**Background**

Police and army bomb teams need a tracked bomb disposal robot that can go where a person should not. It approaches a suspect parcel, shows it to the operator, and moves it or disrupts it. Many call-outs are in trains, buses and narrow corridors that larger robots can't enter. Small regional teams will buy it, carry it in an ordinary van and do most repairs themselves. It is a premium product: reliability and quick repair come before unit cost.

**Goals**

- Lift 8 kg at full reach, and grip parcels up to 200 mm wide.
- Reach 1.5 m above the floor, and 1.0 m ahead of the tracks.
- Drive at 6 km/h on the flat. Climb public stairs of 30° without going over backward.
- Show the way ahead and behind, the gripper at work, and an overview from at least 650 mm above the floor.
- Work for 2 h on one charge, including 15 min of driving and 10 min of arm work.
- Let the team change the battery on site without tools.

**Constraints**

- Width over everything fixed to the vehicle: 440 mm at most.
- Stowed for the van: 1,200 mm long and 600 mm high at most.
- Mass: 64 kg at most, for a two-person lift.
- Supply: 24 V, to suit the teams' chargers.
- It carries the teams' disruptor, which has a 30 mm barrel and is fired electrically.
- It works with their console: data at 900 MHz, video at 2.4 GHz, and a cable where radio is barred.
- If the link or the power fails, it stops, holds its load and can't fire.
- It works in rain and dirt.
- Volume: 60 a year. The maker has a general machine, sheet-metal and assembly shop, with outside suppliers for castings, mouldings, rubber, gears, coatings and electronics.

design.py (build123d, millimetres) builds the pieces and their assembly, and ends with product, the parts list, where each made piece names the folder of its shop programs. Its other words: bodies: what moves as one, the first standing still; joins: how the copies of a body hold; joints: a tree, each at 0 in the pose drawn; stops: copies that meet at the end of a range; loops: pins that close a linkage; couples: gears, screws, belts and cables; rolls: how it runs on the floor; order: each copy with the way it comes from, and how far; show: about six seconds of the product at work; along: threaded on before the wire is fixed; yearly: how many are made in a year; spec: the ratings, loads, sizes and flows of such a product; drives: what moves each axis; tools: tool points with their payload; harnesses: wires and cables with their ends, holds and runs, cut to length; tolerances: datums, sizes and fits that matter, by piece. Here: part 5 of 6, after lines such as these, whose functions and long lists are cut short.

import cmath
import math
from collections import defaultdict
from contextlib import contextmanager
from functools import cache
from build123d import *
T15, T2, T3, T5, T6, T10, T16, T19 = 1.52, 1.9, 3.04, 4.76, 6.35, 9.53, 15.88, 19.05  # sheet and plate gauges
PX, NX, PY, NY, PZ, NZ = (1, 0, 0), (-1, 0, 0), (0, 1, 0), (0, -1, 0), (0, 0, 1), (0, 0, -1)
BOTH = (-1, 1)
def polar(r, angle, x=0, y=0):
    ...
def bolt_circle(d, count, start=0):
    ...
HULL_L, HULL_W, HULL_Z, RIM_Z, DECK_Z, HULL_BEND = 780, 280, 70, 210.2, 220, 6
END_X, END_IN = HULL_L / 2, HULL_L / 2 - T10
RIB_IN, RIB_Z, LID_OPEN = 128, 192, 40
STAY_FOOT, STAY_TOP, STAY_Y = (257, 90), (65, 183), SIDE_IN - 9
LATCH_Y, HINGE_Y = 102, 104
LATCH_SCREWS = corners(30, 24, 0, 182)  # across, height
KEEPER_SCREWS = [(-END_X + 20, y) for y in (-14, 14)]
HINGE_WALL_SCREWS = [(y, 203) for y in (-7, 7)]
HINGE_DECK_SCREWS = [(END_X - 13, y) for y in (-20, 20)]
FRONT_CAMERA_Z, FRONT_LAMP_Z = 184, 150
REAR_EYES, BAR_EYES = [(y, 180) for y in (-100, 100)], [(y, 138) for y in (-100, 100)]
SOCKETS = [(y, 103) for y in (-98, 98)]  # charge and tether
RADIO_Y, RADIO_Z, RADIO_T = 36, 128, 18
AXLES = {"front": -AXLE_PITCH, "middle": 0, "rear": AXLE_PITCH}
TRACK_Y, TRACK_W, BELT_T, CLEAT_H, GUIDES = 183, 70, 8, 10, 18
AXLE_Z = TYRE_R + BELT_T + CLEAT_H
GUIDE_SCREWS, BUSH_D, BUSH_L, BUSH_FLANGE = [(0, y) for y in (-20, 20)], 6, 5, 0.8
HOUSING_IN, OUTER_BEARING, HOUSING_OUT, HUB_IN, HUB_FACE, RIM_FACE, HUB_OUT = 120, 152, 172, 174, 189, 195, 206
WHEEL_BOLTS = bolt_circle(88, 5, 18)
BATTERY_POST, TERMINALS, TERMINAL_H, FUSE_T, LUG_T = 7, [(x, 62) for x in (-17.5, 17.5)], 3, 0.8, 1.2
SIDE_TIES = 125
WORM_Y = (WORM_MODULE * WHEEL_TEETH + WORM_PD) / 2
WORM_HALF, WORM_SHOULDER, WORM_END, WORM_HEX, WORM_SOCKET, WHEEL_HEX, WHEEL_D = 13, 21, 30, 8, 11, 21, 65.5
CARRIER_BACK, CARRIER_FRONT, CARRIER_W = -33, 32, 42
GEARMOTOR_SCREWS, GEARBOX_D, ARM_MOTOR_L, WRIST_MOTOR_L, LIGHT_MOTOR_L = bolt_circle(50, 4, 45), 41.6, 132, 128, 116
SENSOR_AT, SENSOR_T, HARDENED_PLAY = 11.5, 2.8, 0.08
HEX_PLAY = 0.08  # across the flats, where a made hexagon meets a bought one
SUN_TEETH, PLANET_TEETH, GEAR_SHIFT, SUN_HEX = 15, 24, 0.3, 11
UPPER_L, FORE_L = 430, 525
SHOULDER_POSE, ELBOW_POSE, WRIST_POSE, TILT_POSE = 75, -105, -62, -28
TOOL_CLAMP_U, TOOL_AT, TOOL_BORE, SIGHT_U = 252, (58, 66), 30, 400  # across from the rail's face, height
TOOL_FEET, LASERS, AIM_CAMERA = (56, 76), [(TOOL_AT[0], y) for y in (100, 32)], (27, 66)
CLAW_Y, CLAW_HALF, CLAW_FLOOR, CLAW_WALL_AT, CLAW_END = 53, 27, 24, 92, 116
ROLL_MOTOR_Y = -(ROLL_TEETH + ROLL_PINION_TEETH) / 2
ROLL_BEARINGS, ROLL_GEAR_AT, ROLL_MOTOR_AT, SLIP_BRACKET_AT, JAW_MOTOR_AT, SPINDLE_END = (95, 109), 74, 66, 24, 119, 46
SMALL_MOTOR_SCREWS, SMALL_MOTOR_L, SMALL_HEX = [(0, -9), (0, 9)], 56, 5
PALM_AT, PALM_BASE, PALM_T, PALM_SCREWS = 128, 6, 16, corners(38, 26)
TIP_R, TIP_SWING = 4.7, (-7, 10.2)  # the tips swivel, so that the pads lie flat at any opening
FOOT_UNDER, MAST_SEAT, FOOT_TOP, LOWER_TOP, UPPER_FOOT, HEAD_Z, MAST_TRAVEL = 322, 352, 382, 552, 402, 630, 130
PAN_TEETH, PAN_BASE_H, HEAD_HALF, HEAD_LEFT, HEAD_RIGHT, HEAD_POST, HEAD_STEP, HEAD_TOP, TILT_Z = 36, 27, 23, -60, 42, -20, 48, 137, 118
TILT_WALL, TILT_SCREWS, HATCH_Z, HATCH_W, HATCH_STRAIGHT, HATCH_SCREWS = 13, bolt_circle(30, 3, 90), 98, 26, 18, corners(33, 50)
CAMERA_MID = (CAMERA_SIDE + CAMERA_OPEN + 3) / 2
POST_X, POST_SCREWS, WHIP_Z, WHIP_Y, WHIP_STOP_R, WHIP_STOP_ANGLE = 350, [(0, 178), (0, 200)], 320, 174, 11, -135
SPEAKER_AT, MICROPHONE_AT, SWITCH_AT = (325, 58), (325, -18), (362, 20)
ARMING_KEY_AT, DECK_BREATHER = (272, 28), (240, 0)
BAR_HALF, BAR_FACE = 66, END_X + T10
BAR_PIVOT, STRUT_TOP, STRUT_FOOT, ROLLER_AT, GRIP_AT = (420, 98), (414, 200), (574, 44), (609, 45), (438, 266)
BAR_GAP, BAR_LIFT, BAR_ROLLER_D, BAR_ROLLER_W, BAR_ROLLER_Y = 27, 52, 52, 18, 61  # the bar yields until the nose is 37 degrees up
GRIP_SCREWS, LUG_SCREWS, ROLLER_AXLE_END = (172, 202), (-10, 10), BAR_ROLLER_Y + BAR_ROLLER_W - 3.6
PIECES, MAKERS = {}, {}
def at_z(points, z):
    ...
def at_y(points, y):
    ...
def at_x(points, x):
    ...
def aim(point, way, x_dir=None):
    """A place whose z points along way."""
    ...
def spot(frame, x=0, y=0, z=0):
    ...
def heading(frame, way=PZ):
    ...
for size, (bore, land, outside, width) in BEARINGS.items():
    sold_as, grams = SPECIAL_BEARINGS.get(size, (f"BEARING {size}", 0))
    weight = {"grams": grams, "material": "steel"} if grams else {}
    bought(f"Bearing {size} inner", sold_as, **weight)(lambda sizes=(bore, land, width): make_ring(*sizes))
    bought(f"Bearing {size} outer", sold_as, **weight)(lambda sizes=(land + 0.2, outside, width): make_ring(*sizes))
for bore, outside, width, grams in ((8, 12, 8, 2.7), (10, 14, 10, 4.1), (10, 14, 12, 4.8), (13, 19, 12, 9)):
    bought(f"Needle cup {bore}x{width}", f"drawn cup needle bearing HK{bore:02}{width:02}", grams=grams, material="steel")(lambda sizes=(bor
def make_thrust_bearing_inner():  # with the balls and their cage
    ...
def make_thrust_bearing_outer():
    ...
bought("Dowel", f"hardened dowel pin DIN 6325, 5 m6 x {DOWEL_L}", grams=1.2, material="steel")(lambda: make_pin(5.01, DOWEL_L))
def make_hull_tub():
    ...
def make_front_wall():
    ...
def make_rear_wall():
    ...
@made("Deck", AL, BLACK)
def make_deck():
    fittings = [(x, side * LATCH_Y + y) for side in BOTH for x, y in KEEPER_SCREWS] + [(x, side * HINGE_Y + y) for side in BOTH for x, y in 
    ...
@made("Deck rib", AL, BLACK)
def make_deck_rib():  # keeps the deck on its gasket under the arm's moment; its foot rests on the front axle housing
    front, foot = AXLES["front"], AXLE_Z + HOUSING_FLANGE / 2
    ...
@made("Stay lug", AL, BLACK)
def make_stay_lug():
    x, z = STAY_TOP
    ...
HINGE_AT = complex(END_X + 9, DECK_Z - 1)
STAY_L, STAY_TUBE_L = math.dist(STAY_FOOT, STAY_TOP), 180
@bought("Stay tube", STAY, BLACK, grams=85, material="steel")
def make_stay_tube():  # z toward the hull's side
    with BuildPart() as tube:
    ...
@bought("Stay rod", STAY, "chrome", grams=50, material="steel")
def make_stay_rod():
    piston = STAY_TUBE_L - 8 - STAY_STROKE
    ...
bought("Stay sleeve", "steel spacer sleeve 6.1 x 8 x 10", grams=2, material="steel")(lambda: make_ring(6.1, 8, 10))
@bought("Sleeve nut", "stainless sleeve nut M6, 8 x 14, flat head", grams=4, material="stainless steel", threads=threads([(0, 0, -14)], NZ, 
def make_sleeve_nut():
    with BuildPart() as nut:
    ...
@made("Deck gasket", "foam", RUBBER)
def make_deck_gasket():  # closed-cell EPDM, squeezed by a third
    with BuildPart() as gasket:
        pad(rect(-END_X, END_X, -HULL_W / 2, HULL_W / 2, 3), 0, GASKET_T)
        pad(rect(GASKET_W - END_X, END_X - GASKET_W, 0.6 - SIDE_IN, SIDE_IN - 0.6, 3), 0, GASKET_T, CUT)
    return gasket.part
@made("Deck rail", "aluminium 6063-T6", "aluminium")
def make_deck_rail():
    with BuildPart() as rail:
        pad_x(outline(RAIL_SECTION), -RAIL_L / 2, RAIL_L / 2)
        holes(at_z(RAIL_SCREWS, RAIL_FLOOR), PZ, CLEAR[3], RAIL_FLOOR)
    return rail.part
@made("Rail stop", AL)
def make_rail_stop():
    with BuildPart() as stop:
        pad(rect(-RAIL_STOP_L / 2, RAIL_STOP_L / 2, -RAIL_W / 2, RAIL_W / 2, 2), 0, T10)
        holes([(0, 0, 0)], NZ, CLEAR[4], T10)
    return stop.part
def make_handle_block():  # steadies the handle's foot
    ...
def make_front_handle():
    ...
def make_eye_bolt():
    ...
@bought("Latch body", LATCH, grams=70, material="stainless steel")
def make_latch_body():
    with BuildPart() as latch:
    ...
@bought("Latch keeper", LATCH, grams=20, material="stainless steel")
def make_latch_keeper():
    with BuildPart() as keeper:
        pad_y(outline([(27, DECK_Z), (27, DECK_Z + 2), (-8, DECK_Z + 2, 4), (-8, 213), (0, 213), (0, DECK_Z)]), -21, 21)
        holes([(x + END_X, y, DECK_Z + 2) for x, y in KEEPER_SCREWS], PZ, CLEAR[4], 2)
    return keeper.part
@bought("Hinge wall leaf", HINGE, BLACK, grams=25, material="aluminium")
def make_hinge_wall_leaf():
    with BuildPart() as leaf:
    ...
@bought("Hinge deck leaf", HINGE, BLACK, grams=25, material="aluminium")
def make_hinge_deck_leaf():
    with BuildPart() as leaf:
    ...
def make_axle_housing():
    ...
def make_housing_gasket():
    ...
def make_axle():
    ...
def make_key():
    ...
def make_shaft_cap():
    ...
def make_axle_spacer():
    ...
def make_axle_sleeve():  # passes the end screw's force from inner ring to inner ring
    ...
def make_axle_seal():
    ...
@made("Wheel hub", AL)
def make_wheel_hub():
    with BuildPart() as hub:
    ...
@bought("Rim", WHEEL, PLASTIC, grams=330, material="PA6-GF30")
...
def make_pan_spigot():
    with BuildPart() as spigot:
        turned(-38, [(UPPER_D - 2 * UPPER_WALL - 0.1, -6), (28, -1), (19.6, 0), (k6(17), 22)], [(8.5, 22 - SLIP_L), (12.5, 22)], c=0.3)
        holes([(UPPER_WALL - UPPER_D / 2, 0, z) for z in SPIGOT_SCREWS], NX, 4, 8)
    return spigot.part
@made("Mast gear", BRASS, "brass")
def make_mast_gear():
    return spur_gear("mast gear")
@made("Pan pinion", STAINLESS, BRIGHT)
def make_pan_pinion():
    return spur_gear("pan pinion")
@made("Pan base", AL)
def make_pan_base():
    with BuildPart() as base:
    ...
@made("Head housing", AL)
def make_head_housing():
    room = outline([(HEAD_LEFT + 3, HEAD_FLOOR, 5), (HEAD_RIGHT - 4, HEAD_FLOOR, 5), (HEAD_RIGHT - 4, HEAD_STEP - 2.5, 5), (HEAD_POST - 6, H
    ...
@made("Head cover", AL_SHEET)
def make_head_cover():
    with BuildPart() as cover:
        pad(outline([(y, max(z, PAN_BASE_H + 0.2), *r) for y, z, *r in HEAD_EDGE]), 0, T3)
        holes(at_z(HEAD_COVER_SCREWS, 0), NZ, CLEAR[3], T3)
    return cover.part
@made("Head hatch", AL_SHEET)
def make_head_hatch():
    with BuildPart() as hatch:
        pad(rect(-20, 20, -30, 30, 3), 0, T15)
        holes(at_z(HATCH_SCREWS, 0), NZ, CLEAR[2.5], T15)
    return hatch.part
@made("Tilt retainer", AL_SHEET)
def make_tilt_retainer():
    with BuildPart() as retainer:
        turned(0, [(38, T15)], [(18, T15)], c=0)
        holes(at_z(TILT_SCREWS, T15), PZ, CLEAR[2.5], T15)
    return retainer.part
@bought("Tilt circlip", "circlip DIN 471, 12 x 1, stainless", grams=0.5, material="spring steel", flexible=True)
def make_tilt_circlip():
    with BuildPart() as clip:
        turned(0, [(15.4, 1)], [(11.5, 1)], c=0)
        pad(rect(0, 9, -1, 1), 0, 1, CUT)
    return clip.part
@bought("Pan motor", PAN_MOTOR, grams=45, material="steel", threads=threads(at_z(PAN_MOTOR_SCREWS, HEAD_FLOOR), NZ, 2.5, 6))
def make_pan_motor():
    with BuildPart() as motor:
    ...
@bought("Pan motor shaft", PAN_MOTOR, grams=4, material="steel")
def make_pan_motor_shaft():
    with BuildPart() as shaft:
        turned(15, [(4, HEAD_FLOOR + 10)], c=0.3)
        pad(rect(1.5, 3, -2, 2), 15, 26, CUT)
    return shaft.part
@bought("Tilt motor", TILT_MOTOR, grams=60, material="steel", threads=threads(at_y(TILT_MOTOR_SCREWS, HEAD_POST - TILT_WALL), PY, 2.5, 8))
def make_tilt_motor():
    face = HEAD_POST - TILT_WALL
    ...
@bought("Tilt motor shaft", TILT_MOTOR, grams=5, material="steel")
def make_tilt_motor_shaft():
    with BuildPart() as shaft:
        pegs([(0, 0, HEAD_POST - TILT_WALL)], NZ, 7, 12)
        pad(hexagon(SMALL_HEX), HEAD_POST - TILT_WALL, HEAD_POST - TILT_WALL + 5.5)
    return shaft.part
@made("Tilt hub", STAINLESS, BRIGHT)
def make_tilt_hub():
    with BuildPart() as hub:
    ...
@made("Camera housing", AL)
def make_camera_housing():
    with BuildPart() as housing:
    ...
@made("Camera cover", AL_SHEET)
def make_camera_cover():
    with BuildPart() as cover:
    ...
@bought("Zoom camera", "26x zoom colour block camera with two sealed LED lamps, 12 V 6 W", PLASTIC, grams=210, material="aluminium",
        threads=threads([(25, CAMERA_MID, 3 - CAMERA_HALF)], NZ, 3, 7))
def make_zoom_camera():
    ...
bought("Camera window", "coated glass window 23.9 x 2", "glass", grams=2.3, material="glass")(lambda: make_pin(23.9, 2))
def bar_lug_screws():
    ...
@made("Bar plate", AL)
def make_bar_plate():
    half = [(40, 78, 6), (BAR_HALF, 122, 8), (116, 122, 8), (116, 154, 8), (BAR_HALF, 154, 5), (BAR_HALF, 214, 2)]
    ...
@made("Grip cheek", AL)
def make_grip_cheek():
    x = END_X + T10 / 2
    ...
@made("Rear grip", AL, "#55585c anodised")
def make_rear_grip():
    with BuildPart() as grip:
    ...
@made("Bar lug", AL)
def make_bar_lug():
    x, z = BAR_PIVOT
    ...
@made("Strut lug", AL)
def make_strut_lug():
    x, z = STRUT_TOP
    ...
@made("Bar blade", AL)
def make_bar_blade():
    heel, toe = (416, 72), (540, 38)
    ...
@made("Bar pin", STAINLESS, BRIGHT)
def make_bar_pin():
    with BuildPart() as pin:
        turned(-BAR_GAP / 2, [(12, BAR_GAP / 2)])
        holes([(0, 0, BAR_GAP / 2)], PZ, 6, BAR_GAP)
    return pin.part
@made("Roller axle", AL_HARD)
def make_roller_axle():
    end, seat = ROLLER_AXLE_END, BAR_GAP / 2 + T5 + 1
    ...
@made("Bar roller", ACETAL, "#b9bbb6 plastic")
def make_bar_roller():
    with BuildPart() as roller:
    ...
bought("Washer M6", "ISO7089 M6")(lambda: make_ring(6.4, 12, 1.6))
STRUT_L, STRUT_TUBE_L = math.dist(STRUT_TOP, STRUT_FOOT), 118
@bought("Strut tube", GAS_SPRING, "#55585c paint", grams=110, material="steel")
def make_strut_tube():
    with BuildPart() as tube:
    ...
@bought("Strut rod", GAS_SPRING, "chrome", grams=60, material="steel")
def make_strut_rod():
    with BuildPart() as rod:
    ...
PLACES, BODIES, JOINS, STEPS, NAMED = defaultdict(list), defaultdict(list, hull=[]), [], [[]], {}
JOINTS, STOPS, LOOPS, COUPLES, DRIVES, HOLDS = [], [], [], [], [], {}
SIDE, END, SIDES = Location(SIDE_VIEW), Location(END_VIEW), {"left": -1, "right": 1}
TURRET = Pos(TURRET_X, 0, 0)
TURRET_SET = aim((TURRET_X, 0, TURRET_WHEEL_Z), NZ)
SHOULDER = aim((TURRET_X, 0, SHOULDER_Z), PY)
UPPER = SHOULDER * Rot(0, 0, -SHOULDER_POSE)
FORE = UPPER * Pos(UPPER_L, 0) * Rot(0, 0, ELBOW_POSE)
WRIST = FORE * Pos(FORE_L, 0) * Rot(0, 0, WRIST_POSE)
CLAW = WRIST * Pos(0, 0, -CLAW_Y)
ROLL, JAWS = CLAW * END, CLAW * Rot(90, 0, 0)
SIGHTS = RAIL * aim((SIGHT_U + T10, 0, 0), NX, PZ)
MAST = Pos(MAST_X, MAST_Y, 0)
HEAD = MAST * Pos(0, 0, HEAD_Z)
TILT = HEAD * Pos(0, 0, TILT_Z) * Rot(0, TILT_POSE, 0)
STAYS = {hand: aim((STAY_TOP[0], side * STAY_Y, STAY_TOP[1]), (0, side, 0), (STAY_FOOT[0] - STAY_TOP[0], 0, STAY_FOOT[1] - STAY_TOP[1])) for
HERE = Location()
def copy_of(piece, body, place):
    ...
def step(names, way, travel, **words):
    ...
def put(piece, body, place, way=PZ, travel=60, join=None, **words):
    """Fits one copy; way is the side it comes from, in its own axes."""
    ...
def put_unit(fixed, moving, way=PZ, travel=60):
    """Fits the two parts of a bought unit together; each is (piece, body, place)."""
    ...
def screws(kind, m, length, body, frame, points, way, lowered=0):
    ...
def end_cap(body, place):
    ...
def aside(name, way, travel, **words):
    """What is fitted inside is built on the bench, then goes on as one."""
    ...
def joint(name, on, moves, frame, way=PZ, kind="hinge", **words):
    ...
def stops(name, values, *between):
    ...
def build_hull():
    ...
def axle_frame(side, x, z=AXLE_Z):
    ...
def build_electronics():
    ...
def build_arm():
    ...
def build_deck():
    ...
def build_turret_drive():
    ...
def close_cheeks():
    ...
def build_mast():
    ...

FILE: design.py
def close_deck():
    for side in BOTH:
        place = Pos(END_X, side * HINGE_Y, 0) * SIDE
        put_unit(("Hinge wall leaf", "hull", place), ("Hinge deck leaf", "deck", place), PX)
        screws("Button", 4, 10, "hull", Pos(0, side * HINGE_Y), at_x(HINGE_WALL_SCREWS, END_X + 3), PX)
        screws("Button", 4, 8, "deck", Pos(0, side * HINGE_Y), at_z(HINGE_DECK_SCREWS, DECK_Z + 3), PZ)
        place = Pos(-END_X, side * LATCH_Y, 0)
        latch, keeper = put_unit(("Latch body", "hull", place), ("Latch keeper", "deck", place), NX)
        screws("Button", 4, 10, "hull", place, at_x(LATCH_SCREWS, -2), NX)
        screws("Button", 4, 8, "deck", Pos(0, side * LATCH_Y), at_z(KEEPER_SCREWS, DECK_Z + 2), PZ)
    joint("lid", "hull", "deck", SIDE * Pos(*xy(HINGE_AT)), NZ, range=[0, LID_OPEN], holds_by=NAMED["right stay"])
    stops("lid", [0], keeper, latch)
    stops("lid", [LID_OPEN], *NAMED["right stay"])
    for hand, place in STAYS.items():
        joint(f"{hand} stay top", "deck", f"{hand} stay tube", place)
        joint(f"{hand} stay", f"{hand} stay tube", f"{hand} stay rod", place * Pos(STAY_TUBE_L - 4, 0), PX, "slide")
        LOOPS.append({"between": [f"{hand} stay rod", "hull"], "at": spot(place, STAY_L), "axis": NY})
        screws("Button", 6, 16, "hull", place, [(STAY_L, 0, HULL_W / 2 - STAY_Y)], PZ)


def build_antenna():
    place, pivot = Pos(POST_X, HULL_W / 2 + T5, 0) * SIDE, Pos(POST_X, WHIP_Y, WHIP_Z)
    post = put("Antenna post", "hull", place, NZ)
    screws("Button", 4, 10, "hull", place, at_z(POST_SCREWS, 0), NZ)
    block = put("Antenna block", "antenna", pivot, PY)
    pin, = screws("Cap", 3, 8, "antenna", place, [(*polar(WHIP_STOP_R, WHIP_STOP_ANGLE, 0, WHIP_Z), 0)], PZ)
    put("Clamp knob", "antenna", place * Pos(0, WHIP_Z, T5))
    put("Whip antenna", "antenna", pivot * Pos(0, 0, 12))
    joint("antenna fold", "hull", "antenna", place * Pos(0, WHIP_Z), range=[0, 90], holds_by=[post, block])
    stops("antenna fold", (0, 90), pin, post)


def build_track(hand, side):
    wheels = {f"{hand} {which} wheel": axle_frame(side, x) for which, x in AXLES.items()}
    place = Pos(0, side * TRACK_Y, AXLE_Z) * SIDE
    for body, frame in wheels.items():
        put("Wheel hub", body, frame)
        end_cap(body, frame * Pos(0, 0, HUB_OUT))
    with aside(f"{hand} track", (0, side, 0), 90):
        cord = put("Track cord", "hull", place)
        put("Track", "hull", place, join=(cord, "overmould"))  # runs round the three tyres, which drive it by friction; it is drawn at rest with the hull
        for guide in guide_places():
            put("Track guide", "hull", place * guide, travel=15)
            step([copy_of("Track bush", "hull", place * guide * aim(point, NZ)) for point in at_z(GUIDE_SCREWS, 0)], heading(place * guide, NZ), 15)
            screws("Button", 4, 10, "hull", place * guide, at_z(GUIDE_SCREWS, -BUSH_L - BUSH_FLANGE), NZ)
    for body, frame in wheels.items():  # the tyres go in flat, and tension the track when inflated
        _, NAMED[body] = put_unit(("Rim", body, frame), ("Tyre", body, frame), travel=80)
        screws("Cap", 6, 16, body, frame, at_z(WHEEL_BOLTS, RIM_FACE), PZ)


def build_bar():
    put("Bar plate", "hull", Pos(END_X, 0, 0) * END)
    put("Bar lug", "hull", SIDE, PX)
    put("Strut lug", "hull", Pos(0, T10 / 2) * SIDE, PX)
    screws("Countersunk", 5, 16, "hull", HERE, at_x(bar_lug_screws(), END_X), NX)
    for side in BOTH:
        put("Grip cheek", "hull", Pos(0, side * (BAR_HALF + T6 / 2) + T6 / 2) * SIDE, (0, 0, -side))
        screws("Button", 5, 16, "hull", HERE, [(END_X + T10 / 2, side * (BAR_HALF + T6), z) for z in GRIP_SCREWS], (0, side, 0))
    put("Rear grip", "hull", SIDE * Pos(*GRIP_AT), PY)
    strut = SIDE * Pos(*STRUT_FOOT) * Rot(0, 0, math.degrees(cmath.phase(complex(*STRUT_TOP) - complex(*STRUT_FOOT))))
    tube, rod = put_unit(("Strut tube", "strut tube", strut), ("Strut rod", "strut rod", strut), NX)
    screws("Cap", 6, 25, "strut rod", SIDE, [(*STRUT_TOP, 9)], PZ)
    put("Lock nut M6", "strut rod", SIDE * aim((*STRUT_TOP, -9), NZ), travel=15)
    for point in (BAR_PIVOT, STRUT_FOOT):
        put("Bar pin", "bar", SIDE * Pos(*point), travel=30)
    for hand, side in SIDES.items():
        out, frame = (0, side, 0), axle_frame(side, *ROLLER_AT)
        put("Bar blade", "bar", Pos(0, side * (BAR_GAP + T5) / 2 + T5 / 2) * SIDE, (0, 0, -side), 70, join=("Roller axle-1", "press"))
        if hand == "left":
            put("Roller axle", "bar", frame, NZ, 80)
        screws("Button", 6, 16, "bar", HERE, at_y([BAR_PIVOT, STRUT_FOOT], side * (BAR_GAP / 2 + T5)), out)
        screws("Button", 6, 16, "hull", HERE, at_y([GRIP_AT], side * (BAR_HALF + T6)), out)
        put("Bar roller", f"{hand} roller", frame * Pos(0, 0, BAR_ROLLER_Y))
        put("Washer M6", "bar", frame * Pos(0, 0, ROLLER_AXLE_END))
        screws("Button", 6, 12, "bar", frame, [(0, 0, ROLLER_AXLE_END + 1.6)], PZ)
        joint(f"{hand} roller", "bar", f"{hand} roller", frame * Pos(0, 0, BAR_ROLLER_Y))
    joint("bar", "hull", "bar", SIDE * Pos(*BAR_PIVOT), range=[0, BAR_LIFT])
    joint("strut foot", "bar", "strut tube", strut)
    joint("strut", "strut tube", "strut rod", strut * Pos(STRUT_TUBE_L - 4, 0), NX, "slide")
    LOOPS.append({"between": ["strut rod", "hull"], "at": spot(SIDE, *STRUT_TOP), "axis": NY})
    stops("bar", (0, BAR_LIFT), rod, tube)


JAWS_OPEN, JAWS_SHUT = -3280, 3150  # degrees of the jaw screw: 250 between the pads, and pads touching
joint("turret", "deck", "turret", TURRET_SET, range=[-125, 125])
joint("shoulder", "turret", "upper arm", SHOULDER, range=[SHOULDER_POSE - 180, SHOULDER_POSE])
joint("elbow", "upper arm", "forearm", FORE, range=[-165 - ELBOW_POSE, 105 - ELBOW_POSE])
joint("wrist", "forearm", "wrist", WRIST, range=[-180 - WRIST_POSE, 60 - WRIST_POSE])
joint("claw roll", "wrist", "claw", ROLL * Pos(0, 0, CLAW_END))  # endless; turned a quarter to stow the arm
joint("jaws", "claw", "jaw screw", ROLL * Pos(0, 0, PALM_AT), range=[JAWS_OPEN, JAWS_SHUT], after={f"{hand} fingertip": TIP_SWING[1] for hand in SIDES})
joint("jaw nut", "claw", "jaw nut", ROLL * Pos(0, 0, CRANK_PIN.real), kind="slide")
joint("pan", "upper mast", "head", HEAD)
joint("tilt", "head", "camera", TILT, PY, range=[-90 - TILT_POSE, 90 - TILT_POSE])
build_hull()
build_electronics()
with aside("deck and arm", PZ, 100):
    build_arm()
    with aside("deck", NZ, 100):
        build_deck()
        build_mast()
    build_turret_drive()
    close_cheeks()
close_deck()
build_antenna()
for hand, side in SIDES.items():
    build_track(hand, side)
with aside("anti-flip bar", PX, 60):
    build_bar()
for point in at_x(BAR_EYES, BAR_FACE):
    put("Eye bolt", "hull", aim(point, PX, PZ))
for point in at_x(REAR_EYES, END_X):
    put("Eye bolt", "hull", aim(point, PX))


def from_the_hull_out(body="hull"):
    return [j for first in JOINTS if first["on"] == body for j in (first, *from_the_hull_out(first["moves"]))]


# Rails
#   +BATT       two 12 V 8 Ah blocks with the 40 A fuse between them; AWG8 on M5 lugs to an XT90. On the drive amplifier a 30 A fuse each makes +24V_L and +24V_R
#   +24V_L, _R  one track bridge each: 3 A on the flat, 18 A rated. The controller reads both currents, and allows 32 A for the 15 s of a flight of stairs and 54 A for 1 s
#   +24V_CTL    3 A fuse, to the stop button; behind the button it is +24V_ON: gate supply of the track bridges, brakes, relay coil, lamps, 12 V converter.
#               The stop button, or loss of the radio link, turns every bridge off, sets the brakes and disarms the tool
#   +24V_ARM    10 A fuse and relay: turret, pan and tilt bridges, and the arm's bus, 10 A for seconds; +24V_AUX is its 1 A outlet for camera and brakes on each driver
#   ARMED       0.25 A fuse, key switch and arming relay: the firing circuit's only supply
#   +12V 2 A    converter on the main board: radios, hull and mast cameras, audio, 1.7 A in all;  +5V 1 A: logic and sensors
# A mission of 2 h, with 15 min of driving and 10 min of arm work, takes 4.6 Ah
# Loads                                   driver or input                 harness
#   track motors 18 A, brakes 0.4 A       drive amplifier J2 to J5        Left, Right motor and brake
#   turret motor 2.5 A and its sensor     main board J3                   Turret drive
#   shoulder 5 A, elbow 3 A               joint driver 1, J3 and J4       Shoulder, Elbow motor; sensors at J5 and J6, brakes at J8 and J9
#   wrist motor 2.5 A, firing output      wrist driver, J4 and J3         Wrist motor, sensor (J6) and brake (J9), Tool lead; Sights at J7
#   roll and jaw motors 1 A, claw camera  joint driver 2, J3, J4, J7      Claw, then Jaw motor behind the slip ring
#   pan, tilt motors 0.15 A, zoom camera  main board J5                   Mast, then Head behind the slip ring
#   stop button, arming switch            main board J9, J14              Stop button, Arming switch
LINK_NETS = "+24V_ARM +24V_CTL +24V_ON RUN RELEASE ENABLE HEAT_L AMPS_L GND LA_IN LB_IN RA_IN RB_IN HEAT_R AMPS_R GND".split()
BUS_NETS = "+24V_ARM BUS_A ARM_VIDEO ARMED GND BUS_B VIDEO_RETURN ARMED_RETURN".split()
HARNESSES, MAIN, AMP, DECK_WIRED, THREADED = [], "Main board-1", "Drive amplifier-1", "Spindle nut-1", {"fitted_in_place": True}
COLOURS = ("white", "yellow", "blue", "green", "orange", "violet", "grey", "brown")
PAIRED_CABLE, JACKET = "8x0.08 screened robot cable, PUR, four twisted pairs", 23


def plug(board, ref, **words):
    return {"board": board, "ref": ref, "keyed": "marker sleeve", **words}


def lead(copy, frame, point, out, by="lead", **words):
    return {"on": copy, "by": by, "at": spot(frame, *point), "out": heading(frame, Vector(out).normalized()), **words}


def via(frame, *points):
    return [spot(frame, *p) for p in points]


def wires(a, b, nets, awg, amps, pins=None, far_pins=None):
    """Silicone wires from end a to end b; pins count from 1 unless they are given."""
    nets = nets.split() if isinstance(nets, str) else nets
    counted = range(1, len(nets) + 1)
    colour = lambda net, pin: "black" if net == "GND" else "red" if net[0] == "+" else COLOURS[pin % len(COLOURS)]
    return [[net, f"{a}.{p}", f"{b}.{q}", f"AWG{awg} silicone {colour(net, p)}", amps] for net, p, q in zip(nets, pins or counted, far_pins or counted)]


def cable(a, b, kind, d, nets, amps, pins=None, far_pins=None):
    """amps is one figure for all cores, or one for each."""
    nets = nets.split()
    counted, amps = range(1, len(nets) + 1), amps if isinstance(amps, tuple) else [amps] * len(nets)
    return {"kind": kind, "d": d, "from": a, "to": b, "cores": [[net, str(p), str(q), *rest] for net, p, q, *rest in zip(nets, pins or counted, far_pins or counted, COLOURS, amps)]}


def bus_cables(a, b, rows, video="ARM_VIDEO VIDEO_RETURN"):
    """The RS-485 pair and the video coax; rows is the count of pins in a row at either end."""
    return [cable(a, b, kind, d, nets, 0.05, *((pin, pin + row) for row in rows))
            for kind, d, nets, pin in (("2x0.08 twisted pair robot cable", 1.8, "BUS_A BUS_B", 2), ("75 ohm micro coax robot cable", 1.2, video, 3))]


def jacket_end(gland_name, body, way):
    """Just inside a gland; way is 1 where the run goes on outward."""
    hold = HOLDS[f"{gland_name} gland"]
    return {"by": "strip", "body": body, "at": tuple(Vector(hold["at"]) - Vector(hold["along"]) * JACKET), "along": tuple(Vector(hold["along"]) * way)}


def covered(cover, *run):
    return {"via": list(run), "cover": cover}


def harness(name, after, ends, runs, cores=(), **words):
    used = [item for run in runs for item in (run["via"] if isinstance(run, dict) else run) if isinstance(item, str) and item not in ends]
    HARNESSES.append({"name": name, "after": after, "ends": ends, "holds": {n: HOLDS[n] for n in used}, "runs": runs, "wires": list(cores), **words})


def jumper(name, after, a, b, length, points, nets, awg, amps):
    harness(name, after, {"a": a, "b": b}, [["a", length, *points, "b"]], wires("a", "b", nets, awg, amps))


def tags(copy, frame, point, out, **words):
    """Solder tags, joined once the wires are threaded."""
    return lead(copy, frame, point, out, "solder", **THREADED, **words)


def sensor_lead(name):
    copy = NAMED[f"{name} sensor"]
    return lead(copy, PLACES["Angle sensor"][int(copy[-1]) - 1], (SENSOR_TAB, 0, SENSOR_T / 2), PX)


def tied(name, count):
    return [item for k in range(count) for item in (SIDE_TIES + 1, f"{name} {k}")][1:]


def wire_hull():
    lug = lambda k, out: lead(f"Battery block-{k + 1}", PLACES["Battery block"][k], (*TERMINALS[k], TERMINAL_Z), out, "ring M5", row=PZ)
    harness("Battery", "@battery pack", {"amp": plug(AMP, "J1"), "minus": lug(0, (1, -1, 0)), "plus": lug(1, (1, 4, 0))},
            [["amp", 150, (84, 93, 184), (55, 88, 194), (34, 58, 192), (18, 41, 181), "battery", 59, (-35, 41, 178), "minus"], ["amp", 87, (96, 93, 174), (60, 92, 177), "plus"]],
            wires("amp", "minus", "GND", 8, 39) + wires("amp", "plus", "+BATT", 8, 39, [2]))
    heavy = {1: (18, 5), 9: (18, 5), 2: (22, 2), 3: (22, 2)}
    harness("Amplifier link", "@tray", {"a": plug(AMP, "J6"), "b": plug(MAIN, "J1")}, [["a", 85, (185, 0, 204), "b"]],
            [wires("a", "b", [net], *heavy.get(pin, (26, 0.01)), [pin], [pin])[0] for pin, net in enumerate(LINK_NETS, 1)])
    for k, (hand, side, nets) in enumerate((("Left", -1, "LA LB_OUT"), ("Right", 1, "RA_OUT RB"))):
        motor = f"Drive motor-{k + 1}"
        jumper(f"{hand} motor", "@tray", plug(AMP, f"J{2 + k}"), lead(motor, HERE, (196, side * 30, 149.6), PZ), 38, [], nets, 12, 18)
        jumper(f"{hand} brake", "@tray", plug(AMP, f"J{4 + k}"), lead(motor, HERE, (182, side * 44, 150), PZ), 70, [(168, side * 42, 191)], "+24V_ON BRAKES", 22, 0.4)
    ends = {"main": plug(MAIN, "J4", **THREADED), "camera": tags("Front camera-1", HERE, (-371, -24, 194), NY), "lamp": lead("Front lamp-1", HERE, (-END_X, 0, FRONT_LAMP_Z), PX)}
    harness("Front", "@tray", ends,
            [covered("twisted", "main", 100, (250, -62, 190), (222, -69, 176), "tray 0", 76, "tray 1", 120, (72, -84, 182), (38, -108, 186), *tied("side", 3),
                     143, (-275, -121, 185), (-318, -120, 185), "side 3", 82, (-373, -118, 185), "front", 48, "camera"),
             ["front", 110, (-372, -42, 180), (-371, -25, 155), (-372, -5, 150), "lamp"]],
            wires("main", "camera", "+12V GND VID3", 26, 0.2) + wires("main", "lamp", "+24V_ON LAMPS", 26, 0.13, (4, 5)))
    jumper("Video transmitter", "@tray", plug(MAIN, "J7"), lead("Video transmitter-1", HERE, (368, -20, RADIO_Z + 28), PZ), 70, [(351, -21, 193)], "+12V GND RADIO_VIDEO AUDIO", 26, 0.35)
    jumper("Data radio", "@tray", plug(MAIN, "J8"), lead("Data radio-1", HERE, (365, 52, RADIO_Z + 28), PZ), 65, [(350, 46, 188)], "+12V GND RADIO_TX RADIO_RX VOICE", 26, 0.25)
    for name, socket, side, ref, nets, awg, amps in (("charge", "Charge inlet-1", -1, "J12", "CHARGE GND", 22, 1.6), ("tether", "Tether socket-1", 1, "J13", "TETHER_A TETHER_B TETHER_VIDEO GND", 26, 0.05)):
        harness(name.title(), "@tray", {"a": plug(MAIN, ref), "b": lead(socket, HERE, (END_X - 12, *SOCKETS[side > 0]), NX)},
                [covered("twisted", "a", 90, (330, side * 58, 189), (362, side * 74, 184), name, 80, (368, side * 82, 128), (362, side * 92, 108), "b")], wires("a", "b", nets, awg, amps))


def wire_deck():
    """Each lead has the slack that the open lid needs."""
    for name, ref, copy, point, length, way, nets, awg, amps in (
            ("Stop button", "J9", "Stop switch-1", (*SWITCH_AT, DECK_Z - 12), 104, [(322, 6, 192), (340, -6, 194), (356, 6, 192)], "+24V_CTL +24V_ON", 22, 2),
            ("Arming switch", "J14", "Arming switch-1", (*ARMING_KEY_AT, DECK_Z - 12), 150, [(250, 42, 192), (228, 32, 195), (234, 14, 192), (262, 16, 186)], "KEY_IN KEY_OUT", 26, 0.06),
            ("Speaker", "J10", "Speaker-1", (*SPEAKER_AT, DECK_Z), 130, [(286, 40, 192), (280, 66, 197), (312, 72, 200)], "SPEAKER GND", 26, 0.4),
            ("Microphone", "J11", "Microphone-1", (*MICROPHONE_AT, DECK_Z - 8), 125, [(284, -8, 190), (292, 16, 197), (316, 0, 200)], "MIC GND", 26, 0.01)):
        jumper(name, "@battery pack", plug(MAIN, ref), lead(copy, HERE, point, NZ), length, way, nets, awg, amps)
    ends = {"main": plug(MAIN, "J3"), "motor": lead(NAMED["turret motor"], TURRET_SET, (140, WORM_Y + 20, 0), PY), "sensor": sensor_lead("turret")}
    harness("Turret drive", DECK_WIRED, ends,
            [["main", 225, (245, -60, 199), (280, -72, 199), (272, -90, 201), (225, -104, 206), *tied("turret", 3), 85, (-104, -92, 192), "motor"],
             ["turret 2", 98, (-115, -92, 207), "turret sensor", 115, (-160, -20, 198), (-180, -2, 180), "sensor"]],
            wires("main", "motor", "TA TB", 20, 2.5, (1, 3)) + wires("main", "sensor", "+5V TPOS GND", 26, 0.02, (4, 2, 5)))
    ends = {"a": plug(MAIN, "J6", **THREADED), "jacket": jacket_end("rear", "deck", 1), "b": lead("Rear camera-1", PLACES["Rear camera"][0], (0, 0, -12), NZ)}
    harness("Rear camera", DECK_WIRED, ends, [["a", 85, (330, -42, 192), (338, -34, 202), (350, -34, 192), (360, -39, 185), "jacket", JACKET, "rear gland", 260, (360, -26, 280), (378, -22, 325), (408, -70, 342), "b"]],
            wires("a", "jacket", "+12V GND VID4", 28, 0.2), cables=[cable("jacket", "b", "3x0.08 screened PUR cable", 3, "+12V GND VID4", 0.2)])
    for name, radio, antenna, stud, angled, way in (  # the angled plug leads the whip's coax inward, away from the track
            ("Video", "Video transmitter", "Video antenna", 12, {}, [190, (362, -72, 197), (338, -108, 184), (305, -112, 172), "video gland", 258, (282, -112, 340)]),
            ("Data", "Data radio", "Whip antenna", 25, {"exit": (*polar(1, -35), 0)}, [160, (368, 38, 197), (345, 68, 195), (338, 95, 180), "data gland", 175, (365, 104, 280), (392, 128, 305)])):
        ends = {"a": lead(f"{radio}-1", PLACES[radio][0], (16, 34, 10), PY, "SMA", **THREADED), "b": lead(f"{antenna}-1", PLACES[antenna][0], (0, 0, -stud), NZ, "SMA", **angled)}
        harness(f"{name} aerial", DECK_WIRED, ends, [["a", *way, "b"]], cables=[{"kind": "coax RG316 double-screened", "d": 3, "from": "a", "to": "b", "amps": 0.15}])


def arm_plugs(way, other):
    """Two inline pairs, each slim enough to pass the turret's spindle."""
    return {name: {"by": by, "body": "deck", "at": (-8, y, 206), "out": way, "row": PY, "mates": f"{other}.{name}"} for name, by, y in (("power", "XT30", 110), ("signals", "DF11 2x4", 98))}

def wire_upper_arm():
    board, lamp = "Joint driver-1", lambda k, y: tags(f"Turret lamp-{k}", PLACES["Turret lamp"][k - 1], (0, y, -9), NZ, after="Turret lamp-2")
    power, armed, lamps = "+24V_ARM GND", "ARMED ARMED_RETURN", "+24V_ON LAMPS"
    harness("Arm feed", DECK_WIRED, {"main": plug(MAIN, "J2"), **arm_plugs(PX, "Arm bus")},
            [["main", 225, (242, 62, 199), (272, 84, 199), (268, 108, 201), (228, 106, 206), *tied("arm", 2), 60, "power"], ["arm 1", 65, "signals"]],
            wires("main", "power", power, 18, 5, (1, 6)) + wires("main", "signals", f"{armed} {lamps}", 28, 0.09, (4, 9, 5, 10), (4, 8, 1, 5)), cables=bus_cables("main", "signals", (5, 4)))
    harness("Arm bus", board, {**arm_plugs(NX, "Arm feed"), "arm": plug(board, "J1"), "lamp": lamp(2, 2)},
            [["signals", 65, "arm 2"], ["power", 55, "arm 2", 76, (-104, 92, 207), "arm 3", 365,
              *via(TURRET, (100, 28, 185), (62, 12, 122), (16, 3, 114), (0, 0, 145), (0, 0, 210), (2, 18, 235), (2, 42, 236), (2, 53, 248)), "cheek", 188,
              *via(TURRET, (0, 58, 298), (0, 58, 314), (0, 44, 320), (0, 29, 320)), *via(UPPER, (11, -3, 17), (36, -13, 17)), "shoulder", 110, *via(UPPER, (180, -18, 16)), "arm"],
             ["cheek", 65, *via(TURRET, (-10, 50, 288), (-20, 46, 278), (-26, 37, 271)), "lamp"]],
            wires("power", "arm", power, 18, 5, far_pins=(1, 5)) + wires("signals", "arm", armed, 28, 0.05, (4, 8), (4, 8)) + wires("signals", "lamp", lamps, 28, 0.09, (1, 5)),
            cables=bus_cables("signals", "arm", (4, 4)))
    way = [(-24, 38, 270), (-14, 52, 268), (-4, 54, 254), (-4, 46, 236), (-4, 20, 236)]
    jumper("Turret lamps", "Turret lamp-2", lamp(2, -2), lamp(1, 0), 240, via(TURRET, *way, *((x, -y, z) for x, y, z in way[::-1])), lamps, 26, 0.05)
    harness("Elbow bus", board, {"a": plug(board, "J2"), "b": plug("Wrist driver-1", "J1", **THREADED)},
            [["a", 110, *via(UPPER, (250, -18, 16)), "elbow", 198, *via(UPPER, (394, -13, 17), (419, -3, 17), (430, 0, 28)), *via(FORE, (12, 3, 39.5), (40, 10, 39)), "elbow cheek",
              160, *via(FORE, (112, 29, 37), (125, 32, 25), (140, 33, 5), (180, 34, -6)), "forearm", 85, *via(FORE, (238, 28, -2), (254, 20, 15)), "b"]],
            wires("a", "b", power, 18, 4.5, (1, 5), (1, 5)) + wires("a", "b", armed, 28, 0.05, (4, 8), (4, 8)), cables=bus_cables("a", "b", (4, 4), "ARM_VIDEO VIDEO_RETURN>GND"))
    for channel, name, frame, up in ((1, "shoulder", UPPER, 1), (2, "elbow", UPPER * Pos(UPPER_L, 0) * Rot(0, 180, 0), -1)):
        end = lambda y, z: lead(NAMED[f"{name} motor"], frame * SHOULDER_SET, (CARRIER_FRONT + ARM_MOTOR_L, WORM_Y + y, up * z), PX)
        jumper(f"{name.title()} motor", board, plug(board, f"J{2 + channel}"), end(8, 15), 29, [], f"M{channel}A M{channel}B", 18, 5)
        jumper(f"{name.title()} brake", board, plug(board, f"J{7 + channel}"), end(-10, 6), 30, [], f"+24V_AUX BRAKE{channel}", 26, 0.15)
        harness(f"{name.title()} sensor", board, {"a": plug(board, f"J{4 + channel}"), "b": sensor_lead(name)},
                [["a", 100, *via(frame, (175, -14, up * 2), (150, -17, up * -10)), f"{name} sensor", 68, "b"]], wires("a", "b", f"+5V POS{channel} GND", 26, 0.02))


def wire_forearm():
    board = "Wrist driver-1"
    harness("Forearm bus", "Joint driver-2", {"a": plug(board, "J2"), "b": plug("Joint driver-2", "J1")}, [["a", 125, *via(FORE, (314, 11, 15), (350, -4, 12), (385, -20, 15)), "b"]],
            wires("a", "b", "+24V_ARM GND", 18, 2, (1, 5), (1, 5)), cables=bus_cables("a", "b", (4, 4), "CLAW_VIDEO>ARM_VIDEO GND>VIDEO_RETURN"))
    motor = lambda y, z: lead(NAMED["wrist motor"], FORE * WRIST_SET, (CARRIER_FRONT + WRIST_MOTOR_L, WORM_Y + y, z), PX)
    jumper("Wrist motor", board, plug(board, "J4"), motor(2, 8), 70, via(FORE, (328, 42, 14)), "M2A M2B", 20, 2.5)
    jumper("Wrist brake", board, plug(board, "J9"), motor(-8, 4), 70, via(FORE, (324, 32, 7)), "+24V_AUX BRAKE2", 26, 0.15)
    harness("Wrist sensor", "Joint driver-2", {"a": plug(board, "J6"), "b": sensor_lead("wrist")},
            [["a", 65, *via(FORE, (323, 24, 2), (342, 20, -12)), "wrist sensor", 140, *via(FORE, (445, 17, -15), (470, -4, -12)), "b"]], wires("a", "b", "+5V POS2 GND", 26, 0.02))
    harness("Tool lead", board, {"a": plug(board, "J3", **THREADED), "b": {"by": "open", "body": "forearm", "at": spot(FORE, 180, -235, 50), "out": heading(FORE, PX)}},
            [["a", 125, *via(FORE, (262, 30, 12), (286, 8, 4), (310, -5, -2)), "tool gland", 385, *via(FORE, (326, -22, 52), (352, -115, 50), (295, -215, 50)), "b"]],
            cables=[cable("a", "b", "2x0.14 PUR cable", 3, "TOOL_A TOOL_B", 0.05)])
    sight = lambda copy, point, y=0: tags(copy, SIGHTS, (point[0], point[1] + y, 14), PZ, after="@tool mount")
    ends = {"a": plug(board, "J7", **THREADED), "jacket": jacket_end("sight", "forearm", 1), "camera": sight("Aiming camera-1", AIM_CAMERA)}
    harness("Sights", board, ends, [["a", 95, *via(FORE, (288, 24, 6), (310, 25, 10), (330, 18, -4), (341, 15, -6)), "jacket", JACKET, "sight gland", 105, *via(FORE, (348, 30, 58), (366, 60, 64)), "camera"]],
            wires("a", "jacket", "+24V_AUX GND AIM_VIDEO", 28, 0.07), cables=[cable("jacket", "camera", "3x0.08 screened PUR cable", 3, "+24V_AUX GND AIM_VIDEO", 0.07)])
    for k, (name, side) in enumerate((("Upper", 1), ("Lower", -1))):  # either side of the tool's barrel
        harness(f"{name} laser", "@tool mount", {"a": sight("Aiming camera-1", AIM_CAMERA, side * 4), "b": sight(f"Aiming laser-{k + 1}", LASERS[k])},
                [covered("sleeve", "a", 65, spot(SIGHTS, 40, TOOL_AT[1] + side * 24, 32), "b")], wires("a", "b", "+24V_AUX GND", 28, 0.01))


def wire_claw():
    board, nets, picture = "Joint driver-2", "M1A M1B M2A M2B", "+24V_AUX GND ARM_VIDEO VIDEO_RETURN"
    ends = {"roll out": plug(board, "J3", **THREADED), "jaw out": plug(board, "J4", **THREADED), "video in": plug(board, "J7", **THREADED),
            "near": jacket_end("wrist", "forearm", 1), "far": jacket_end("claw", "wrist", -1), "spur": jacket_end("claw camera", "wrist", 1),
            "roll": tags("Roll motor-1", CLAW, (ROLL_MOTOR_AT - SMALL_MOTOR_L, ROLL_MOTOR_Y + 4, 0), NX), "ring": lead("Slip ring-1", CLAW, (SLIP_BRACKET_AT, 0, 0), NX),
            "camera": tags("Claw camera-1", CLAW, (95, 22, -57), NX, after="@claw cover")}
    harness("Claw", board, ends,
            [["roll out", 115, *via(FORE, (398, 5, 13), (450, 11, 2), (471, 5, -5)), "near"], ["jaw out", 55, *via(FORE, (451, -1, 11), (470, 1, -5)), "near"],
             ["video in", 95, *via(FORE, (422, -15, 6), (470, -5, -5)), "near"],
             ["near", JACKET, "wrist gland", 380, *via(FORE, (480, 22, 64), (487, 74, 54), (492, 90, 0), (497, 86, -65), (512, 56, -120), (523, 14, -122)), "claw gland", JACKET, "far"],
             ["far", 46, *via(CLAW, (-4, -10, 2), (-2, -24, 1)), "roll"], ["far", 30, *via(CLAW, (6, -2, 1)), "ring"],
             ["far", 44, *via(CLAW, (4, 6, 2), (18, 15, 2)), "spur", JACKET, "claw camera gland", 90, *via(CLAW, (45, 17, -58)), "camera"]],
            wires("roll out", "near", "M1A M1B", 28, 0.9) + wires("jaw out", "near", "M2A M2B", 28, 1, far_pins=(3, 4)) + wires("video in", "near", picture, 28, 0.13, far_pins=(5, 6, 7, 8))
            + wires("far", "roll", "M1A M1B", 28, 0.9) + wires("far", "ring", "M2A M2B", 28, 1, (3, 4)) + wires("far", "spur", picture, 28, 0.13, (5, 6, 7, 8)),
            cables=[cable("near", "far", PAIRED_CABLE, 4.6, f"{nets} {picture}", (0.9, 0.9, 1, 1, 0.13, 0.13, 0.02, 0.02)), cable("spur", "camera", "4x0.08 screened PUR cable", 3, picture, 0.13)])
    nose = SLIP_BRACKET_AT + SLIP_L + SLIP_NOSE
    jumper("Jaw motor", "@claw slip ring", lead("Slip ring rotor-1", ROLL, (0, 0, nose), PZ), tags("Jaw motor-1", ROLL, (8, 0, JAW_MOTOR_AT - SMALL_MOTOR_L), (0, -1, -1)),
           62, via(ROLL, *((*polar(8, 60 * k), nose + 5 + k / 2) for k in range(6))), "M2A M2B", 28, 1)


def wire_mast():
    coil = via(MAST, *((*polar(6.3, 90 * k), MAST_SEAT + 10 + 7 * k) for k in range(32)))  # stretches as the mast is drawn out
    nets = "PANA PANB TILTA TILTB +12V GND VID5 ZOOM"
    ends = {"a": plug(MAIN, "J5", **THREADED), "near": jacket_end("mast", "deck", 1), "far": jacket_end("foot", "mast", -1), "b": lead("Slip ring-2", PLACES["Slip ring"][1], (0, 0, 0), NZ)}
    harness("Mast", DECK_WIRED, ends,
            [["a", 185, (278, -20, 194), (254, -8, 198), (226, -22, 200), (210, -52, 192), (213, -72, 186), "near", JACKET, "mast gland",
              285, (226, -80, 272), (262, -88, 272), (305, -97, 240), (348, -100, 250), (348, -100, 285), "foot gland", JACKET, "far", 470, *coil, "b"]],
            wires("a", "near", nets, 28, 0.5) + wires("far", "b", nets, 28, 0.5), cables=[cable("near", "far", PAIRED_CABLE, 4.6, nets, 0.5)])
    ends = {"ring": lead("Slip ring rotor-2", PLACES["Slip ring"][1], (0, 0, SLIP_L + SLIP_NOSE), PZ), "pan": tags("Pan motor-1", HEAD, (9, -PAN_TEETH, 64), (1, 0, -1)),
            "tilt": tags("Tilt motor-1", HEAD, (8, HEAD_POST - TILT_WALL - 9, 88), (1, 0, -1)), "camera": tags("Zoom camera-1", TILT, (0, CAMERA_MID + 21, 0), PY)}
    harness("Head", "Zoom camera-1", ends,
            [["ring", 70, *via(HEAD, (5, -8, 40), (14, -26, 41), (15, -33, 52)), "pan"], ["ring", 100, *via(HEAD, (3, -10, 40), (14, -32, 39), (14, -47, 56), (15, -42, 76)), "tilt"],
             ["ring", 55, *via(HEAD, (0, 10, 40)), "head gland"],
             covered("sleeve", "head gland", 135, *via(HEAD, (14, 70, 54), (14, 70, 102), (0, 54, TILT_Z), (0, 42, TILT_Z)), "camera")],
            wires("ring", "pan", "PANA PANB", 28, 0.15) + wires("ring", "tilt", "TILTA TILTB", 28, 0.15, (3, 4)) + wires("ring", "camera", "+12V GND VID5 ZOOM", 28, 0.5, (5, 6, 7, 8)))


for wire_up in (wire_hull, wire_deck, wire_upper_arm, wire_forearm, wire_claw, wire_mast):
    wire_up()


# ================================================================ sizes that are held closer than usual
BORE_BAND, FLAT_BAND = 0.04, 0.015  # plus or minus, on each flat of a hexagon


def wheel_flats(across_flats):
    """As the broached bore is ordered."""
    return [{"at": p, "place": BORE_BAND} for p in at_z(bolt_circle(across_flats, 6, 30), 0)]


def shaft_flats(across_flats, z=0):
    """One finishing pass cuts all six."""
    return [{"at": p, "place": FLAT_BAND} for p in at_z(bolt_circle(across_flats - HEX_PLAY, 6, 30), z)]


CLOSE_SIZES = {"Worm wheel": wheel_flats(WHEEL_HEX), "Wrist shaft": shaft_flats(WHEEL_HEX), "Turret spindle": shaft_flats(WHEEL_HEX, TURRET_WHEEL_Z),
               "Sun worm wheel": wheel_flats(SUN_HEX), "Shoulder sun": shaft_flats(SUN_HEX), "Elbow sun": shaft_flats(SUN_HEX)}

if __name__ == "__main__":
    assembly = Compound(children=[
        *[place * make_hull_tub() for place in PLACES["Hull tub"]],  # Hull tub
        *[place * make_front_wall() for place in PLACES["Front wall"]],  # Front wall
        *[place * make_rear_wall() for place in PLACES["Rear wall"]],  # Rear wall
        *[place * make_front_camera() for place in PLACES["Front camera"]],  # Front camera

        *[place * MAKERS["Button screw M3x16"]() for place in PLACES["Button screw M3x16"]],  # Button screw M3x16
        *[place * make_front_lamp() for place in PLACES["Front lamp"]],  # Front lamp
        *[place * make_eye_bolt() for place in PLACES["Eye bolt"]],  # Eye bolt
        *[place * make_handle_block() for place in PLACES["Handle block"]],  # Handle block
        *[place * MAKERS["Button screw M4x16"]() for place in PLACES["Button screw M4x16"]],  # Button screw M4x16
        *[place * make_front_handle() for place in PLACES["Front handle"]],  # Front handle
        *[place * MAKERS["Cap screw M5x20"]() for place in PLACES["Cap screw M5x20"]],  # Cap screw M5x20
        *[place * MAKERS["Video transmitter"]() for place in PLACES["Video transmitter"]],  # Video transmitter
        *[place * MAKERS["Button screw M4x10"]() for place in PLACES["Button screw M4x10"]],  # Button screw M4x10
        *[place * MAKERS["Data radio"]() for place in PLACES["Data radio"]],  # Data radio
        *[place * MAKERS["Charge inlet"]() for place in PLACES["Charge inlet"]],  # Charge inlet
        *[place * MAKERS["Tether socket"]() for place in PLACES["Tether socket"]],  # Tether socket
        *[place * make_breather() for place in PLACES["Breather"]],  # Breather
        *[place * make_tie_mount() for place in PLACES["Tie mount"]],  # Tie mount
        *[place * make_battery_guide() for place in PLACES["Battery guide"]],  # Battery guide
        *[place * MAKERS["Countersunk screw M5x16"]() for place in PLACES["Countersunk screw M5x16"]],  # Countersunk screw M5x16
        *[place * make_tray_post() for place in PLACES["Tray post"]],  # Tray post
        *[place * MAKERS["Countersunk screw M5x25"]() for place in PLACES["Countersunk screw M5x25"]],  # Countersunk screw M5x25
        *[place * make_axle_housing() for place in PLACES["Axle housing"]],  # Axle housing
        *[place * make_housing_gasket() for place in PLACES["Housing gasket"]],  # Housing gasket
        *[place * MAKERS["Bearing 6004 outer"]() for place in PLACES["Bearing 6004 outer"]],  # Bearing 6004 outer
        *[place * MAKERS["Bearing 6004 inner"]() for place in PLACES["Bearing 6004 inner"]],  # Bearing 6004 inner
        *[place * make_axle_sleeve() for place in PLACES["Axle sleeve"]],  # Axle sleeve
        *[place * make_axle_seal() for place in PLACES["Axle seal"]],  # Axle seal
        *[place * make_axle() for place in PLACES["Axle"]],  # Axle
        *[place * make_key() for place in PLACES["Key"]],  # Key
        *[place * MAKERS["Button screw M5x12"]() for place in PLACES["Button screw M5x12"]],  # Button screw M5x12
        *[place * make_axle_spacer() for place in PLACES["Axle spacer"]],  # Axle spacer
        *[place * make_axle_sprocket() for place in PLACES["Axle sprocket"]],  # Axle sprocket
        *[place * make_shaft_cap() for place in PLACES["Shaft cap"]],  # Shaft cap
        *[place * MAKERS["Countersunk screw M6x16"]() for place in PLACES["Countersunk screw M6x16"]],  # Countersunk screw M6x16
        *[place * make_motor_bracket() for place in PLACES["Motor bracket"]],  # Motor bracket
        *[place * make_drive_motor() for place in PLACES["Drive motor"]],  # Drive motor
        *[place * make_drive_motor_shaft() for place in PLACES["Drive motor shaft"]],  # Drive motor shaft
        *[place * MAKERS["Button screw M6x16"]() for place in PLACES["Button screw M6x16"]],  # Button screw M6x16
        *[place * make_motor_sprocket() for place in PLACES["Motor sprocket"]],  # Motor sprocket
        *[place * MAKERS["Set screw M5x5"]() for place in PLACES["Set screw M5x5"]],  # Set screw M5x5
        *[place * MAKERS["Countersunk screw M4x10"]() for place in PLACES["Countersunk screw M4x10"]],  # Countersunk screw M4x10
        *[place * make_t_slot_nut() for place in PLACES["T-slot nut M8"]],  # T-slot nut M8
        *[place * make_idler_post() for place in PLACES["Idler post"]],  # Idler post
        *[place * make_idler_sleeve() for place in PLACES["Idler sleeve"]],  # Idler sleeve
        *[place * make_idler_sprocket() for place in PLACES["Idler sprocket"]],  # Idler sprocket
        *[place * make_idler_bush() for place in PLACES["Idler bush"]],  # Idler bush
        *[place * MAKERS["Washer M8"]() for place in PLACES["Washer M8"]],  # Washer M8
        *[place * make_hexagon_bolt() for place in PLACES["Hexagon bolt M8x30"]],  # Hexagon bolt M8x30
        *[place * make_axle_chain() for place in PLACES["Axle chain"]],  # Axle chain
        *[place * make_motor_chain() for place in PLACES["Motor chain"]],  # Motor chain
        *[place * MAKERS["Countersunk screw M5x12"]() for place in PLACES["Countersunk screw M5x12"]],  # Countersunk screw M5x12
        *[place * make_electronics_tray() for place in PLACES["Electronics tray"]],  # Electronics tray
        *[place * MAKERS["Standoff"]() for place in PLACES["Standoff"]],  # Standoff
        *[place * make_gap_pad() for place in PLACES["Gap pad"]],  # Gap pad
        *[place * make_main_board() for place in PLACES["Main board"]],  # Main board
        *[place * make_drive_amplifier() for place in PLACES["Drive amplifier"]],  # Drive amplifier
        *[place * MAKERS["Button screw M3x6"]() for place in PLACES["Button screw M3x6"]],  # Button screw M3x6
        *[place * make_battery_case() for place in PLACES["Battery case"]],  # Battery case
        *[place * make_battery_block() for place in PLACES["Battery block"]],  # Battery block
        *[place * make_main_fuse() for place in PLACES["Main fuse"]],  # Main fuse
        *[place * MAKERS["Button screw M5x8"]() for place in PLACES["Button screw M5x8"]],  # Button screw M5x8
        *[place * make_battery_bar() for place in PLACES["Battery bar"]],  # Battery bar
        *[place * make_thumb_screw() for place in PLACES["Thumb screw"]],  # Thumb screw
        *[place * make_upper_arm_left() for place in PLACES["Upper arm left"]],  # Upper arm left
        *[place * MAKERS["Dowel"]() for place in PLACES["Dowel"]],  # Dowel
        *[place * make_grease_nipple() for place in PLACES["Grease nipple"]],  # Grease nipple
        *[place * MAKERS["Bearing 6905 outer"]() for place in PLACES["Bearing 6905 outer"]],  # Bearing 6905 outer
        *[place * MAKERS["Bearing 6905 inner"]() for place in PLACES["Bearing 6905 inner"]],  # Bearing 6905 inner
        *[place * make_shoulder_ring() for place in PLACES["Shoulder ring"]],  # Shoulder ring
        *[place * make_ring_seal() for place in PLACES["Ring seal"]],  # Ring seal
        *[place * make_motor_chock() for place in PLACES["Motor chock"]],  # Motor chock
        *[place * MAKERS["Countersunk screw M4x8"]() for place in PLACES["Countersunk screw M4x8"]],  # Countersunk screw M4x8
        *[place * make_angle_sensor() for place in PLACES["Angle sensor"]],  # Angle sensor
        *[place * MAKERS["Sensor rotor"]() for place in PLACES["Sensor rotor"]],  # Sensor rotor
        *[place * make_worm_carrier() for place in PLACES["Worm carrier"]],  # Worm carrier
        *[place * make_worm() for place in PLACES["Worm"]],  # Worm
        *[place * make_thrust_bearing_outer() for place in PLACES["Bearing 7002 outer"]],  # Bearing 7002 outer
        *[place * make_thrust_bearing_inner() for place in PLACES["Bearing 7002 inner"]],  # Bearing 7002 inner
        *[place * MAKERS["Arm motor"]() for place in PLACES["Arm motor"]],  # Arm motor
        *[place * MAKERS["Arm motor shaft"]() for place in PLACES["Arm motor shaft"]],  # Arm motor shaft
        *[place * MAKERS["Cap screw M3x8"]() for place in PLACES["Cap screw M3x8"]],  # Cap screw M3x8
        *[place * MAKERS["Sun worm wheel"]() for place in PLACES["Sun worm wheel"]],  # Sun worm wheel
        *[place * make_shoulder_spider() for place in PLACES["Shoulder spider"]],  # Shoulder spider
        *[place * MAKERS["Needle cup 13x12"]() for place in PLACES["Needle cup 13x12"]],  # Needle cup 13x12
        *[place * MAKERS["Shoulder planet pin"]() for place in PLACES["Shoulder planet pin"]],  # Shoulder planet pin
        *[place * make_shoulder_sun() for place in PLACES["Shoulder sun"]],  # Shoulder sun
        *[place * MAKERS["Sun washer"]() for place in PLACES["Sun washer"]],  # Sun washer
        *[place * MAKERS["Button screw M5x10"]() for place in PLACES["Button screw M5x10"]],  # Button screw M5x10
        *[place * make_shoulder_planet() for place in PLACES["Shoulder planet"]],  # Shoulder planet
        *[place * MAKERS["Needle cup 10x10"]() for place in PLACES["Needle cup 10x10"]],  # Needle cup 10x10
        *[place * MAKERS["Planet shim"]() for place in PLACES["Planet shim"]],  # Planet shim
        *[place * make_elbow_ring() for place in PLACES["Elbow ring"]],  # Elbow ring
        *[place * make_elbow_spider() for place in PLACES["Elbow spider"]],  # Elbow spider
        *[place * MAKERS["Elbow planet pin"]() for place in PLACES["Elbow planet pin"]],  # Elbow planet pin
        *[place * make_elbow_sun() for place in PLACES["Elbow sun"]],  # Elbow sun
        *[place * make_elbow_planet() for place in PLACES["Elbow planet"]],  # Elbow planet
        *[place * MAKERS["Needle cup 10x12"]() for place in PLACES["Needle cup 10x12"]],  # Needle cup 10x12
        *[place * make_joint_driver() for place in PLACES["Joint driver"]],  # Joint driver
        *[place * make_upper_arm_right() for place in PLACES["Upper arm right"]],  # Upper arm right
        *[place * make_gear_guard() for place in PLACES["Gear guard"]],  # Gear guard
        *[place * MAKERS["Button screw M3x8"]() for place in PLACES["Button screw M3x8"]],  # Button screw M3x8
        *[place * MAKERS["Cap screw M4x30"]() for place in PLACES["Cap screw M4x30"]],  # Cap screw M4x30
        *[place * MAKERS["Bearing 6805 outer"]() for place in PLACES["Bearing 6805 outer"]],  # Bearing 6805 outer
        *[place * MAKERS["Bearing 6805 inner"]() for place in PLACES["Bearing 6805 inner"]],  # Bearing 6805 inner
        *[place * make_left_shoulder_cheek() for place in PLACES["Left shoulder cheek"]],  # Left shoulder cheek
        *[place * MAKERS["Needle cup 8x8"]() for place in PLACES["Needle cup 8x8"]],  # Needle cup 8x8
        *[place * MAKERS["Cap screw M6x16"]() for place in PLACES["Cap screw M6x16"]],  # Cap screw M6x16
        *[place * make_left_elbow_cheek() for place in PLACES["Left elbow cheek"]],  # Left elbow cheek
        *[place * make_forearm_left() for place in PLACES["Forearm left"]],  # Forearm left
        *[place * MAKERS["Countersunk screw M4x6"]() for place in PLACES["Countersunk screw M4x6"]],  # Countersunk screw M4x6
        *[place * MAKERS["Bearing 6005 outer"]() for place in PLACES["Bearing 6005 outer"]],  # Bearing 6005 outer
        *[place * MAKERS["Bearing 6005 inner"]() for place in PLACES["Bearing 6005 inner"]],  # Bearing 6005 inner
        *[place * MAKERS["Wrist motor"]() for place in PLACES["Wrist motor"]],  # Wrist motor
        *[place * MAKERS["Wrist motor shaft"]() for place in PLACES["Wrist motor shaft"]],  # Wrist motor shaft
        *[place * MAKERS["Worm wheel"]() for place in PLACES["Worm wheel"]],  # Worm wheel
        *[place * make_wrist_shaft() for place in PLACES["Wrist shaft"]],  # Wrist shaft
        *[place * make_wrist_spacer() for place in PLACES["Wrist spacer"]],  # Wrist spacer
        *[place * make_wrist_driver() for place in PLACES["Wrist driver"]],  # Wrist driver
        *[place * MAKERS["Bearing 6804 outer"]() for place in PLACES["Bearing 6804 outer"]],  # Bearing 6804 outer
        *[place * MAKERS["Bearing 6804 inner"]() for place in PLACES["Bearing 6804 inner"]],  # Bearing 6804 inner
        *[place * make_forearm_right() for place in PLACES["Forearm right"]],  # Forearm right
        *[place * make_wrist_cap() for place in PLACES["Wrist cap"]],  # Wrist cap
        *[place * MAKERS["Wide gland"]() for place in PLACES["Wide gland"]],  # Wide gland
        *[place * MAKERS["Narrow gland"]() for place in PLACES["Narrow gland"]],  # Narrow gland
        *[place * make_lead_cleat() for place in PLACES["Lead cleat"]],  # Lead cleat
        *[place * make_tool_rail() for place in PLACES["Tool rail"]],  # Tool rail
        *[place * make_tool_clamp() for place in PLACES["Tool clamp"]],  # Tool clamp
        *[place * make_sight_bracket() for place in PLACES["Sight bracket"]],  # Sight bracket
        *[place * MAKERS["Countersunk screw M5x20"]() for place in PLACES["Countersunk screw M5x20"]],  # Countersunk screw M5x20
        *[place * MAKERS["Clamp knob"]() for place in PLACES["Clamp knob"]],  # Clamp knob
        *[place * MAKERS["Aiming laser"]() for place in PLACES["Aiming laser"]],  # Aiming laser
        *[place * MAKERS["Aiming camera"]() for place in PLACES["Aiming camera"]],  # Aiming camera
        *[place * MAKERS["Button screw M4x20"]() for place in PLACES["Button screw M4x20"]],  # Button screw M4x20
        *[place * make_right_elbow_cheek() for place in PLACES["Right elbow cheek"]],  # Right elbow cheek
        *[place * MAKERS["Cap screw M6x20"]() for place in PLACES["Cap screw M6x20"]],  # Cap screw M6x20
        *[place * make_cable_post() for place in PLACES["Cable post"]],  # Cable post
        *[place * make_claw_housing() for place in PLACES["Claw housing"]],  # Claw housing
        *[place * MAKERS["Bearing 6806 outer"]() for place in PLACES["Bearing 6806 outer"]],  # Bearing 6806 outer
        *[place * MAKERS["Bearing 6806 inner"]() for place in PLACES["Bearing 6806 inner"]],  # Bearing 6806 inner
        *[place * make_roll_spacer() for place in PLACES["Roll spacer"]],  # Roll spacer
        *[place * make_bearing_retainer() for place in PLACES["Bearing retainer"]],  # Bearing retainer
        *[place * MAKERS["Countersunk screw M3x8"]() for place in PLACES["Countersunk screw M3x8"]],  # Countersunk screw M3x8
        *[place * make_roll_gear() for place in PLACES["Roll gear"]],  # Roll gear
        *[place * make_slip_ring_bracket() for place in PLACES["Slip ring bracket"]],  # Slip ring bracket
        *[place * make_roll_spindle() for place in PLACES["Roll spindle"]],  # Roll spindle
        *[place * MAKERS["Jaw motor"]() for place in PLACES["Jaw motor"]],  # Jaw motor
        *[place * make_jaw_motor_shaft() for place in PLACES["Jaw motor shaft"]],  # Jaw motor shaft
        *[place * MAKERS["Countersunk screw M3x10"]() for place in PLACES["Countersunk screw M3x10"]],  # Countersunk screw M3x10
        *[place * make_spindle_plug() for place in PLACES["Spindle plug"]],  # Spindle plug
